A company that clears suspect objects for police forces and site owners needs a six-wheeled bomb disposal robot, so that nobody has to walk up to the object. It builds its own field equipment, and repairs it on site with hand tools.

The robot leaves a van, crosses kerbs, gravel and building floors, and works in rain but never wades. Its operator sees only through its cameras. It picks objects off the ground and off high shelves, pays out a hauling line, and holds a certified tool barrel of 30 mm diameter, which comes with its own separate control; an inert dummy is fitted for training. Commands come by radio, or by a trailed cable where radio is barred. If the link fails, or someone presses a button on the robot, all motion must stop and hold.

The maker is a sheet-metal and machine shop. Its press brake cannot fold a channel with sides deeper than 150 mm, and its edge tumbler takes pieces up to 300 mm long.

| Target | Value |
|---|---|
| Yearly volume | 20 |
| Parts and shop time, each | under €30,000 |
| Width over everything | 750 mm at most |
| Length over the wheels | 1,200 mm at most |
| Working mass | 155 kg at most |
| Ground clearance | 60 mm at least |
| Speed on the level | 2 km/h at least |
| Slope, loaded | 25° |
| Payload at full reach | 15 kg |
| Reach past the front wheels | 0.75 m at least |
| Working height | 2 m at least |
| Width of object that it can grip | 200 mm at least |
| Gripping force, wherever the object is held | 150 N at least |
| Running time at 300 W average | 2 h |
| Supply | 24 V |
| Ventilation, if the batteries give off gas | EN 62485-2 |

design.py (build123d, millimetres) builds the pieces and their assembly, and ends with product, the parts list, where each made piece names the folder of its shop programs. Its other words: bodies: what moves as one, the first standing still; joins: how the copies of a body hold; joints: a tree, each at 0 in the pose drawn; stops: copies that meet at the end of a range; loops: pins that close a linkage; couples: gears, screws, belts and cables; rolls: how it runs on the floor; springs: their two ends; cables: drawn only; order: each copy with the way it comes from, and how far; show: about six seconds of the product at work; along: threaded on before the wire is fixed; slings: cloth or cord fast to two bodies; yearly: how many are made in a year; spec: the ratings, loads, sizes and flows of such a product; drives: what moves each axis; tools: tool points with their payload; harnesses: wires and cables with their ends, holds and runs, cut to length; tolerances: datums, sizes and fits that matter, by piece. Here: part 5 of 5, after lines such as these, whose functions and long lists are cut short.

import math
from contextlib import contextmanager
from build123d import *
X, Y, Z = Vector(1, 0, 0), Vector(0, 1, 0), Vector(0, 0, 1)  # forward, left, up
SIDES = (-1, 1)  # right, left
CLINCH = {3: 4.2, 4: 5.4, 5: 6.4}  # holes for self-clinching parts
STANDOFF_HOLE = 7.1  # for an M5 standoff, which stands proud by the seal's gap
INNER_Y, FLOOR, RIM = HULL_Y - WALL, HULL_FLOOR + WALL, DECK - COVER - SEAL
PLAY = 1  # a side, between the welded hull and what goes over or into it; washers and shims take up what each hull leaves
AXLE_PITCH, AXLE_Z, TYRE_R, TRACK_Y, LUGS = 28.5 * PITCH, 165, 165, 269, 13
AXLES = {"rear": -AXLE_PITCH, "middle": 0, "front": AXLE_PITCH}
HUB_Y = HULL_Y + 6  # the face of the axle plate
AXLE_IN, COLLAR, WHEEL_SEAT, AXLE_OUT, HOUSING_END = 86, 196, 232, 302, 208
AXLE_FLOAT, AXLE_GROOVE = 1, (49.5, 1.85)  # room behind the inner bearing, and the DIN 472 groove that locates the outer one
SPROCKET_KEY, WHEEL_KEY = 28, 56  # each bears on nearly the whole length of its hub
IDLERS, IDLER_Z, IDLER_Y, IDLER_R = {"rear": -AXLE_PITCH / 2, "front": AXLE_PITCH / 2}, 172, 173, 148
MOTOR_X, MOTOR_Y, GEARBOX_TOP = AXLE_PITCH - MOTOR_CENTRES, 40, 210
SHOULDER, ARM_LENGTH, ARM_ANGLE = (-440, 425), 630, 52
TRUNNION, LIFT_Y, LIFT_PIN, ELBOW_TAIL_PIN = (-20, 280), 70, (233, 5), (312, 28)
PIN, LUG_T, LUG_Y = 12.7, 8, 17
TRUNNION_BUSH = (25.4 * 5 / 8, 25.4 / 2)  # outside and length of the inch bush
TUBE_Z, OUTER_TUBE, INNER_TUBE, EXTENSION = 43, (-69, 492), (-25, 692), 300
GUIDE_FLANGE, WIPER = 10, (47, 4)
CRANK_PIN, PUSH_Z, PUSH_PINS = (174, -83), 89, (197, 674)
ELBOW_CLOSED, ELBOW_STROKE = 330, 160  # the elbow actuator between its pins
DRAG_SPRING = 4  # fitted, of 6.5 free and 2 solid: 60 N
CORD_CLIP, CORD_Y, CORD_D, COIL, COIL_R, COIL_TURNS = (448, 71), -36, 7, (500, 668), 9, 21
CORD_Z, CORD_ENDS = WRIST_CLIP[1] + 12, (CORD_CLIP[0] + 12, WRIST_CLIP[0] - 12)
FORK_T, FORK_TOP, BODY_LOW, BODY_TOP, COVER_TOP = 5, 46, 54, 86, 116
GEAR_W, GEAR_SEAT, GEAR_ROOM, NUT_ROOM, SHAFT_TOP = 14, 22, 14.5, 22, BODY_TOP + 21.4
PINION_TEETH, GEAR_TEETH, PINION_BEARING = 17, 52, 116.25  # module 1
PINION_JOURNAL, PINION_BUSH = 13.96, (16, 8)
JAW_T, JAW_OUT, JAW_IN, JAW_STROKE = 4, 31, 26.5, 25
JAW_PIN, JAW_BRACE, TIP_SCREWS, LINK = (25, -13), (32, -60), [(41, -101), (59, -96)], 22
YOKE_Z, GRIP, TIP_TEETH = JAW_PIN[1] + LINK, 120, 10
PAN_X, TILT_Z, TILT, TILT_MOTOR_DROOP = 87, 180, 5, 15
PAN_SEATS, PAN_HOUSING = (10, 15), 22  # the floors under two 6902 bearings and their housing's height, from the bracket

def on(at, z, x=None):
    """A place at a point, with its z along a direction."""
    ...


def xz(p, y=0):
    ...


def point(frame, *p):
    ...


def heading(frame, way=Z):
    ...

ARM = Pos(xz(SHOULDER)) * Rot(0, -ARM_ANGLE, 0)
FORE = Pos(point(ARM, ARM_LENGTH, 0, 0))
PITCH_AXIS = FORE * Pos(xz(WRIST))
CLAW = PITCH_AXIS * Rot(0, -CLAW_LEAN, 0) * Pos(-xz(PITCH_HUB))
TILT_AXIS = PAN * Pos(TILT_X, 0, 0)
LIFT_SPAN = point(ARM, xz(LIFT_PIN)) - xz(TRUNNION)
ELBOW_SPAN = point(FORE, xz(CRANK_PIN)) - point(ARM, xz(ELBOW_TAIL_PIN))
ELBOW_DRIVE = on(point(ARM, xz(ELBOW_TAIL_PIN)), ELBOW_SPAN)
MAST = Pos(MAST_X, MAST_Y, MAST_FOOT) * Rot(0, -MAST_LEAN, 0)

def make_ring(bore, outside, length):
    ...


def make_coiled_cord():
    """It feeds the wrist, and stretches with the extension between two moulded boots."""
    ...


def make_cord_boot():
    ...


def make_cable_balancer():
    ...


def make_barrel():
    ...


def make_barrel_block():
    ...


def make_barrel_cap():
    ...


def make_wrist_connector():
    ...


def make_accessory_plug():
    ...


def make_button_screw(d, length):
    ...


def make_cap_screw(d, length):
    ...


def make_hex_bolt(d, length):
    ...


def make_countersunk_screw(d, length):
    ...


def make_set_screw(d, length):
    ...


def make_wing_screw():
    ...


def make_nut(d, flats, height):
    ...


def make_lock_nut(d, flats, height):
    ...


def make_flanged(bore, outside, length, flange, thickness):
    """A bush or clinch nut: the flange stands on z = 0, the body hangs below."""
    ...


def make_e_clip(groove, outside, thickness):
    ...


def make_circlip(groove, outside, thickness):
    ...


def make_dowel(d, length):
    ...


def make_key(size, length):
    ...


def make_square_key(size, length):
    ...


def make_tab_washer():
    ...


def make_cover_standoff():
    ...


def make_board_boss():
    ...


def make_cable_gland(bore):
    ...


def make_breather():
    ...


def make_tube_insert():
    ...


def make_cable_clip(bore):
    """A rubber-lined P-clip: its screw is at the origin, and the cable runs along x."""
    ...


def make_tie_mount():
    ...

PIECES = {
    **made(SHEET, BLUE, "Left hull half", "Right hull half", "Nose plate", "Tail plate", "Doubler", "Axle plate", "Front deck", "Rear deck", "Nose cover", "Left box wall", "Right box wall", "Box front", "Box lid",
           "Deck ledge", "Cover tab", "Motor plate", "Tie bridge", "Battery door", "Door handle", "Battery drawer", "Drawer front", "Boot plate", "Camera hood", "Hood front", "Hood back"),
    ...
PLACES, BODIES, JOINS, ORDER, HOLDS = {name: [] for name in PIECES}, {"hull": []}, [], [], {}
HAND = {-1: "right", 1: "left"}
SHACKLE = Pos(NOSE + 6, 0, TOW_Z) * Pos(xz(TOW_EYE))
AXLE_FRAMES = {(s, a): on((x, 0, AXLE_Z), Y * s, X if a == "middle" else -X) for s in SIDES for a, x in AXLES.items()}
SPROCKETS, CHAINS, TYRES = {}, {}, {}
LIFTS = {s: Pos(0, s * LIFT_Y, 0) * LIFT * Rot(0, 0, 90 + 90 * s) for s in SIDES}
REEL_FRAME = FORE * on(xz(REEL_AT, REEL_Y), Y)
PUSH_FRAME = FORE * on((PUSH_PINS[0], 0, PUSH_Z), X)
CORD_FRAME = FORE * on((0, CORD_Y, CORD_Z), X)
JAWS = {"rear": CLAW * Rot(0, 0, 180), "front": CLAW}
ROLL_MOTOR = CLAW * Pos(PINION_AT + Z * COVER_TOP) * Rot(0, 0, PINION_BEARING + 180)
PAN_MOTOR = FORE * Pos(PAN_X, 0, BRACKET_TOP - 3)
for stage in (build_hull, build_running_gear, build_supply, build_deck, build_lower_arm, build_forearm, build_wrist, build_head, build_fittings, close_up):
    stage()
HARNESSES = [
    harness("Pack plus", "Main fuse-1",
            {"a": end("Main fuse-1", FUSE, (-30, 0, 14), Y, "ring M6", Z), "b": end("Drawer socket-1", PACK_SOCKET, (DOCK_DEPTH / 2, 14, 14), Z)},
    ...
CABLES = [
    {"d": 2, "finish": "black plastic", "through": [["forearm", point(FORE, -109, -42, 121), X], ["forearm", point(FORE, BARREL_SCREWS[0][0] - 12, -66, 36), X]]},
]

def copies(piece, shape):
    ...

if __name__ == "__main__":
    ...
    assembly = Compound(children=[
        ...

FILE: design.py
        *copies("Coiled cord", make_coiled_cord()),  # Coiled cord
        *copies("Cord boot", make_cord_boot()),  # Cord boot
        *copies("Cable balancer", make_cable_balancer()),  # Cable balancer
        *copies("Barrel", make_barrel()),  # Barrel
        *copies("Barrel block", make_barrel_block()),  # Barrel block
        *copies("Barrel cap", make_barrel_cap()),  # Barrel cap
        *copies("Wrist connector", make_wrist_connector()),  # Wrist connector
        *copies("Accessory plug", make_accessory_plug()),  # Accessory plug
        *copies("Axle bearing inner", make_ring(20, 28.6, 14)),  # Axle bearing inner
        *copies("Axle bearing outer", make_ring(28.66, 47, 14)),  # Axle bearing outer
        *copies("Idler bearing inner", make_ring(15, 20.4, 9)),  # Idler bearing inner
        *copies("Idler bearing outer", make_ring(20.46, 32, 9)),  # Idler bearing outer
        *copies("Roll bearing inner", make_ring(25, 28.8, 7)),  # Roll bearing inner
        *copies("Roll bearing outer", make_ring(28.86, 37, 7)),  # Roll bearing outer
        *copies("Grip bearing inner", make_ring(25, 32, 12)),  # Grip bearing inner
        *copies("Grip bearing outer", make_ring(32.06, 47, 12)),  # Grip bearing outer
        *copies("Lip seal", make_ring(25, 47, 7)),  # Lip seal
        *copies("Axle circlip", make_circlip(42, AXLE_GROOVE[0], 1.75)),  # Axle circlip
        *copies("Tube wiper", make_ring(40, WIPER[0] + 0.2, WIPER[1])),  # Tube wiper
        *copies("Tube insert", make_tube_insert()),  # Tube insert
        *copies("Wing screw", make_wing_screw()),  # Wing screw
        *copies("Board boss", make_board_boss()),  # Board boss
        *copies("Axle key", make_key(6, WHEEL_KEY)),  # Axle key
        *copies("Sprocket key", make_square_key(6, SPROCKET_KEY)),  # Sprocket key
        *copies("Gear key", make_square_key(6, GEAR_W)),  # Gear key
        *copies("Tab washer", make_tab_washer()),  # Tab washer
        *copies("Pinion bush", make_ring(14.02, *PINION_BUSH)),  # Pinion bush
        *copies("Roll locknut", make_ring(20, 32, 6)),  # Roll locknut
        *copies("Pivot bush", make_flanged(20, 23, 10, 30, 1.5)),  # Pivot bush
        *copies("Trunnion bush", make_ring(PIN, *TRUNNION_BUSH)),  # Trunnion bush
        *copies("Wrist bush", make_flanged(16.04, 18, 5, 24, 1)),  # Wrist bush
        *copies("Tilt bush", make_flanged(8.04, 12, 6, 16, 2)),  # Tilt bush
        *copies("Thrust washer", make_ring(20.2, 32, 1.5)),  # Thrust washer
        *copies("Pan circlip", make_circlip(14.3, 18.7, 1)),  # Pan circlip
        *copies("Pan bearing inner", make_ring(15, 19.2, 7)),  # Pan bearing inner
        *copies("Pan bearing outer", make_ring(19.26, 28, 7)),  # Pan bearing outer
        *copies("Large washer M8", make_ring(8.4, 24, 2)),  # Large washer M8
        *copies("Large washer M6", make_ring(6.4, 18, 1.6)),  # Large washer M6
        *copies("Cover standoff", make_cover_standoff()),  # Cover standoff
        *copies("Cable gland", make_cable_gland(9.1)),  # Cable gland
        *copies("Cord gland", make_cable_gland(CORD_D + 0.1)),  # Cord gland
        *copies("Small gland", make_cable_gland(5.7)),  # Small gland
        *copies("Gland nut", make_nut(16, 19, 3)),  # Gland nut
        *copies("Breather", make_breather()),  # Breather
        *copies("Cable clip", make_cable_clip(9)),  # Cable clip
        *copies("Small clip", make_cable_clip(5.6)),  # Small clip
        *copies("Tie mount", make_tie_mount()),  # Tie mount
        *copies("Screw M3x8", make_button_screw(3, 8)),  # Screw M3x8
        *copies("Screw M4x6", make_button_screw(4, 6)),  # Screw M4x6
        *copies("Screw M4x8", make_button_screw(4, 8)),  # Screw M4x8
        *copies("Screw M4x10", make_button_screw(4, 10)),  # Screw M4x10
        *copies("Screw M4x12", make_button_screw(4, 12)),  # Screw M4x12
        *copies("Screw M4x30", make_button_screw(4, 30)),  # Screw M4x30
        *copies("Screw M5x8", make_button_screw(5, 8)),  # Screw M5x8
        *copies("Screw M5x10", make_button_screw(5, 10)),  # Screw M5x10
        *copies("Screw M5x12", make_button_screw(5, 12)),  # Screw M5x12
        *copies("Screw M5x25", make_button_screw(5, 25)),  # Screw M5x25
        *copies("Screw M5x30", make_button_screw(5, 30)),  # Screw M5x30
        *copies("Screw M6x10", make_button_screw(6, 10)),  # Screw M6x10
        *copies("Screw M6x12", make_button_screw(6, 12)),  # Screw M6x12
        *copies("Screw M6x16", make_button_screw(6, 16)),  # Screw M6x16
        *copies("Screw M6x20", make_button_screw(6, 20)),  # Screw M6x20
        *copies("Screw M6x30", make_button_screw(6, 30)),  # Screw M6x30
        *copies("Screw M8x16", make_button_screw(8, 16)),  # Screw M8x16
        *copies("Screw M8x20", make_button_screw(8, 20)),  # Screw M8x20
        *copies("Screw M8x25", make_button_screw(8, 25)),  # Screw M8x25
        *copies("Screw M8x30", make_button_screw(8, 30)),  # Screw M8x30
        *copies("Screw M8x35", make_button_screw(8, 35)),  # Screw M8x35
        *copies("Cap screw M3x20", make_cap_screw(3, 20)),  # Cap screw M3x20
        *copies("Cap screw M5x16", make_cap_screw(5, 16)),  # Cap screw M5x16
        *copies("Cap screw M5x55", make_cap_screw(5, 55)),  # Cap screw M5x55
        *copies("Cap screw M4x40", make_cap_screw(4, 40)),  # Cap screw M4x40
        *copies("Cap screw M6x35", make_cap_screw(6, 35)),  # Cap screw M6x35
        *copies("Cap screw M6x50", make_cap_screw(6, 50)),  # Cap screw M6x50
        *copies("Cap screw M12x20", make_cap_screw(12, 20)),  # Cap screw M12x20
        *copies("Hex bolt M6x16", make_hex_bolt(6, 16)),  # Hex bolt M6x16
        *copies("Hex bolt M8x40", make_hex_bolt(8, 40)),  # Hex bolt M8x40
        *copies("Hex bolt M8x60", make_hex_bolt(8, 60)),  # Hex bolt M8x60
        *copies("Set screw M4x6", make_set_screw(4, 6)),  # Set screw M4x6
        *copies("Set screw M5x12", make_set_screw(5, 12)),  # Set screw M5x12
        *copies("Set screw M6x8", make_set_screw(6, 8)),  # Set screw M6x8
        *copies("Lock nut M8", make_lock_nut(8, 13, 6.8)),  # Lock nut M8
        *copies("Lock nut M5", make_lock_nut(5, 8, 4.7)),  # Lock nut M5
        *copies("Lock nut M12", make_lock_nut(12, 18, 10.8)),  # Lock nut M12
        *copies("Thin nut M12", make_nut(12, 18, 6)),  # Thin nut M12
        *copies("Clinch nut M4", make_flanged(4, CLINCH[4], 0.9, 7.9, 2)),  # Clinch nut M4
        *copies("Clinch nut M5", make_flanged(5, CLINCH[5], 0.9, 8.7, 2)),  # Clinch nut M5
        *copies("Dowel 6x16", make_dowel(6, 16)),  # Dowel 6x16
        *copies("Dowel 4x12", make_dowel(4, 12)),  # Dowel 4x12
        *copies("Dowel 6x28", make_dowel(6, 28)),  # Dowel 6x28
        *copies("Dowel 8x20", make_dowel(8, 20)),  # Dowel 8x20
        *copies("Dowel 8x40", make_dowel(8, 40)),  # Dowel 8x40
        *copies("Countersunk screw M4x12", make_countersunk_screw(4, 12)),  # Countersunk screw M4x12
        *copies("Countersunk screw M4x16", make_countersunk_screw(4, 16)),  # Countersunk screw M4x16
        *copies("Terminal nut", make_nut(6, 10, 5.2)),  # Terminal nut
        *copies("Skirt washer", make_ring(5.3, 10, PLAY)),  # Skirt washer
        *copies("Drag washer", make_ring(15, 20, DRAG_SPRING)),  # Drag washer
        *copies("Sealing washer", make_ring(3.2, 7, 0.5)),  # Sealing washer
        *copies("Reel washer", make_ring(12.2, 24, 4)),  # Reel washer
        *copies("Clevis clip", make_e_clip(10, 20, 1.2)),  # Clevis clip
        *copies("Extension clip", make_e_clip(6, 12, 0.7)),  # Extension clip
        *copies("Board standoff", make_ring(3, CLINCH[3], 10)),  # Board standoff
        *copies("Cover insert", make_ring(5, STANDOFF_HOLE, 6)),  # Cover insert
    ])


def hinge(name, base, moves, at, axis=-Y, **more):
    return {"name": name, "type": "hinge", "on": base, "moves": moves, "at": at, "axis": axis, **more}


def slide(name, base, moves, frame, low, high):
    return {"name": name, "type": "slide", "on": base, "moves": moves, "at": frame.position, "axis": heading(frame), "range": [low, high]}


def drive(joint, fixed, moving, rated, peak, speed):
    # Only the drive motors, the elbow actuator and the roll motor have brakes; elsewhere "brake" is a self-locking screw or worm
    return {"joint": joint, "by": [fixed, moving], "rated": rated, "peak": peak, "speed": speed, "brake": True}


product = {
    "name": "Six-wheeled bomb disposal robot",
    "yearly": 20,
    "pieces": PIECES,
    "bodies": BODIES,
    "joins": JOINS,
    "order": ORDER,
    "joints": [
        # The drives' end switches are set to these ranges. Shoulder, elbow, extension, wrist pitch, pan and tilt report their place, so that the controller
        # keeps the shoulder actuators in step, stops the arm short of the floor, drives slowly with the arm above 80 degrees, and lowers the head to
        # 12 degrees above level before it pans more than 5 degrees off the forearm
        hinge("shoulder", "hull", "lower arm", ARM.position, range=[30 - ARM_ANGLE, 100 - ARM_ANGLE]),
        hinge("elbow", "lower arm", "forearm", FORE.position, range=[-31, 36]),
        slide("extension", "forearm", "extension", FORE * on((OUTER_TUBE[1], 0, TUBE_Z), X), 0, EXTENSION),
        hinge("wrist pitch", "extension", "wrist", PITCH_AXIS.position, range=[-30, 60]),
        hinge("claw roll", "wrist", "claw", point(CLAW, 0, 0, 70), heading(CLAW), range=[-180, 180]),
        slide("grip", "wrist", "push rod", CLAW * Pos(0, 0, COVER_TOP), 0, JAW_STROKE),
        hinge("camera pan", "forearm", "pan yoke", PAN_MOTOR.position, Z, range=[-170, 170]),
        hinge("camera tilt", "pan yoke", "camera head", TILT_AXIS.position, range=[TILT - 45, TILT + 45]),
        *[hinge(f"{HAND[s]} {a} axle", "hull", f"{HAND[s]} {a} wheel", (AXLES[a], s * 160, AXLE_Z), Y) for s, a in AXLE_FRAMES],
        *[hinge(f"{HAND[s]} motor", "hull", f"{HAND[s]} motor shaft", (MOTOR_X, s * MOTOR_Y, AXLE_Z), Y) for s in SIDES],
        *[hinge(f"{HAND[s]} {a} idler", "hull", f"{HAND[s]} {a} idler", (x, s * IDLER_Y, IDLER_Z), Y) for s in SIDES for a, x in IDLERS.items()],
        *[hinge(f"{HAND[s]} trunnion", "hull", f"{HAND[s]} lift barrel", LIFTS[s].position) for s in SIDES],
        *[slide(f"{HAND[s]} lift stroke", f"{HAND[s]} lift barrel", f"{HAND[s]} lift rod", LIFTS[s], 300 - LIFT_SPAN.length, 605 - LIFT_SPAN.length) for s in SIDES],
        hinge("elbow tail pin", "lower arm", "elbow barrel", ELBOW_DRIVE.position),
        slide("elbow stroke", "elbow barrel", "elbow rod", ELBOW_DRIVE, ELBOW_CLOSED - ELBOW_SPAN.length, ELBOW_CLOSED + ELBOW_STROKE - ELBOW_SPAN.length),
        slide("extension stroke", "forearm", "extension rod", PUSH_FRAME, 0, EXTENSION),
        hinge("roll pinion", "wrist", "roll pinion", ROLL_MOTOR.position, heading(CLAW)),
        hinge("yoke swivel", "push rod", "yoke", point(CLAW, 0, 0, YOKE_Z), heading(CLAW)),
        *[hinge(f"{name} jaw", "claw", f"{name} jaw", CLAW.position, -heading(frame, Y)) for name, frame in JAWS.items()],
        *[hinge(f"{name} link", f"{name} jaw", f"{name} link", point(frame, xz(JAW_PIN))) for name, frame in JAWS.items()],
        hinge("reel", "forearm", "reel", REEL_FRAME.position, holds_by=["Drag washer-1", "Reel flange-1"]),
        hinge("mast", "hull", "mast", point(MAST, 0, 0, 106), range=[0, 9], flexes="Mast spring-1"),
        hinge("shackle", "hull", "shackle", SHACKLE.position, slack=True),
    ],
    "loops": [
        *[{"between": [f"{HAND[s]} lift rod", "lower arm"], "at": point(ARM, xz(LIFT_PIN, s * LIFT_Y)), "axis": Y} for s in SIDES],
        {"between": ["elbow rod", "forearm"], "at": point(FORE, xz(CRANK_PIN)), "axis": Y},
        {"between": ["extension rod", "extension"], "at": point(FORE, PUSH_PINS[1], 0, PUSH_Z), "axis": Y},
        *[{"between": [f"{name} link", "yoke"], "at": point(frame, JAW_PIN[0], 0, YOKE_Z), "axis": Y} for name, frame in JAWS.items()],
    ],
    "couples": [
        *[{"follows": f"{HAND[s]} {follows}", "drive": f"{HAND[s]} {leads} axle", "between": [SPROCKETS[s, a], SPROCKETS[s, leads]], "belt": CHAINS[s, a]}
          for s in SIDES for follows, a, leads in (("motor", "motor", "front"), ("middle axle", "middle", "front"), ("rear axle", "rear", "middle"))],
        {"follows": "roll pinion", "drive": "claw roll", "ratio": -GEAR_TEETH / PINION_TEETH, "between": ["Roll pinion-1", "Roll gear-1"]},
    ],
    "stops": [
        *[{"joint": "extension", "at": at, "between": ["Extension rod-1", "Extension actuator-1"]} for at in (0, EXTENSION)],
        *[{"joint": "grip", "at": at, "between": ["Jaw push rod-1", "Jaw actuator-1"]} for at in (0, JAW_STROKE)],
    ],
    "slings": [[f"Boot-{k}", "hull", f"{HAND[s]} lift barrel"] for k, s in enumerate(SIDES, 1)],
    "springs": [{"copy": "Coiled cord-1", **{key: [body, point(CORD_FRAME, 0, 0, x)] for key, body, x in zip(("from", "to"), ("forearm", "extension"), CORD_ENDS)}}],
    "rolls": {"along": X, "wheels": [[f"{HAND[s]} {a} axle", tyre] for (s, a), tyre in TYRES.items()]},
    "drives": [
        drive("right front axle", "Drive motor-1", "Drive shaft-1", 65, 120, 236),
        drive("left front axle", "Drive motor-2", "Drive shaft-2", 65, 120, 236),
        drive("shoulder", "Shoulder actuator-1", "Shoulder rod-1", 800, 990, 4),
        drive("elbow", "Elbow actuator-1", "Elbow rod-1", 450, 590, 7),  # its lever gives 790 N m at -31 degrees, 450 at 21 and 330 at 36
        drive("extension", "Extension actuator-1", "Extension rod-1", 900, 1200, 25),
        drive("wrist pitch", "Pitch motor-1", "Pitch shaft-1", 40, 60, 10),
        drive("claw roll", "Roll motor-1", "Roll motor shaft-1", 15, 20, 30),
        drive("grip", "Jaw actuator-1", "Jaw push rod-1", 2700, 3000, 4),
        drive("camera pan", "Head motor-1", "Head motor shaft-1", 3.5, 6, 15),
        drive("camera tilt", "Head motor-2", "Head motor shaft-2", 3.5, 6, 15),
    ],
    "tools": [{"on": "Claw cheek-1", "at": point(CLAW, 0, 0, -GRIP), "payload_kg": 15}],
    "harnesses": HARNESSES,
    # Rails
    #   +24V_BATTERY  two 12 V 35 Ah batteries, 100 A fuse, drawer plug, isolator; 65 A at most. A 7.5 A fuse on the contactor's stud feeds the logic, fused again at 3 A
    #   CHARGE        5 A from the T-coded socket, through two 7.5 A fuses and the closed isolator
    #   +24V_MOTOR    behind the contactor, 62.4 A, of which 20.4 A go to the control board through a 25 A fuse on the stud.
    #                 The stop button and the link watchdog lie in the coil's circuit, and in the drive brakes'
    #   +24V_ARM      6.4 A through the trunk, fuse 7.5 A
    #   +24V_STANDBY  0.5 A through the trunk from ahead of the contactor, fuse 2 A: the arm's logic, sensors and cameras stay on in a stop
    #   +24V_LAMP     0.55 A for lamp and roll brake, behind a resettable fuse on the arm board
    #   +12V_RADIO    a 2 A converter for the radio alone, 0.7 A
    #   +12V          a 2 A converter on each board: horn and deck camera, 0.6 A; the arm's cameras and the spare lead, 0.85 A. Each branch has a resettable fuse
    #   +5V           a converter on each board, 1 A: logic, potentiometers and encoders, those on the arm behind a resettable fuse
    # Loads; the controller never runs shoulder and elbow together, nor the extension together with wrist or jaws
    #   drive motors        2 x 21 A, 40 peak   drive controller                          Right and Left motor leads
    #   drive brakes        2 x 0.35 A          control board Q2                          Brakes and drive signal
    #   contactor, stop     0.3 A               control board Q1, stop input              Stop circuit
    #   shoulder actuators  2 x 7 A             a PWM bridge and a 10 A fuse each         Right and Left shoulder lead, with their potentiometers
    #   elbow actuator      14 A                PWM bridge, fuse 20 A                     Elbow pigtail, Elbow cable, with its potentiometer
    #   radio, horn, deck camera                control board                             their pigtails and leads
    #   arm board           6.4 A               RS-485, and video on a pair of its own    Trunk pigtail, Trunk
    #   extension           4.1 A, 5.5 peak     arm board: a bridge of 6 A                Forearm and head, with its potentiometer
    #   pan, tilt, lamp, cameras                arm board: bridges, Q1, video switch      Forearm and head, with two encoders
    #   jaws                2 A, 2.4 peak       arm board: bridge                         Cord feed, the coiled cord, Cord tail, Wrist
    #   pitch, roll, its brake, camera          arm board: bridges, Q2, video switch      the same, with the pitch's potentiometer
    "cables": CABLES,
    "tolerances": {
        "Axle housing": {"general": "ISO 2768-mK", "datums": [(36, 0, HUB_Y), (27, 0, INNER_Y + 2)],
                         "features": [{"at": (0, 0, z), "size": "JS7", "position": 0.05, "ra": 1.6} for z in (INNER_Y + 7, COLLAR - 7)]},
        "Idler hub": {"general": "ISO 2768-mK", "datums": [(28, 0, -22), (31, 0, 0)], "features": [{"at": (0, 0, s * 17), "size": "JS7", "position": 0.05, "ra": 1.6} for s in SIDES]},
        "Wrist body": {"general": "ISO 2768-mK", "datums": [(25, 0, BODY_TOP), (0, 0, BODY_TOP - 4)],
                       "features": [{"at": (0, 0, z), "size": "JS7", "position": 0.05, "ra": 1.6} for z in (BODY_LOW + 4, BODY_TOP - 4)]},
        "Pan housing": {"general": "ISO 2768-mK", "datums": [(-25, 0, 0), (0, 0, 4)], "features": [{"at": (0, 0, z), "size": "JS7", "position": 0.05, "ra": 1.6} for z in (6, PAN_HOUSING - 4)]},
        "together": [["Wrist body", "Gear cover"]],
    },
    "spec": {"grams": 127000, "volts": 24, "watts": 300, "run_hours": 2, "use": "vehicle, outdoor"},  # 125 kg is an estimate; the barrel adds 2
    "show": [
        {"move": {"roll": 500, "camera pan": 40}, "seconds": 1.2},
        {"move": {"camera pan": 0, "camera tilt": -8, "shoulder": -18, "grip": JAW_STROKE}, "seconds": 1.1},
        {"move": {"elbow": -12, "wrist pitch": 20, "extension": 220}, "seconds": 1.1},
        {"move": {"grip": 2}, "seconds": 0.6},
        {"move": {"shoulder": 25, "extension": 0, "wrist pitch": 50, "claw roll": 90, "camera tilt": 0}, "seconds": 1.5},
        {"move": {"roll": 0, "elbow": -25}, "seconds": 1},
    ],
}
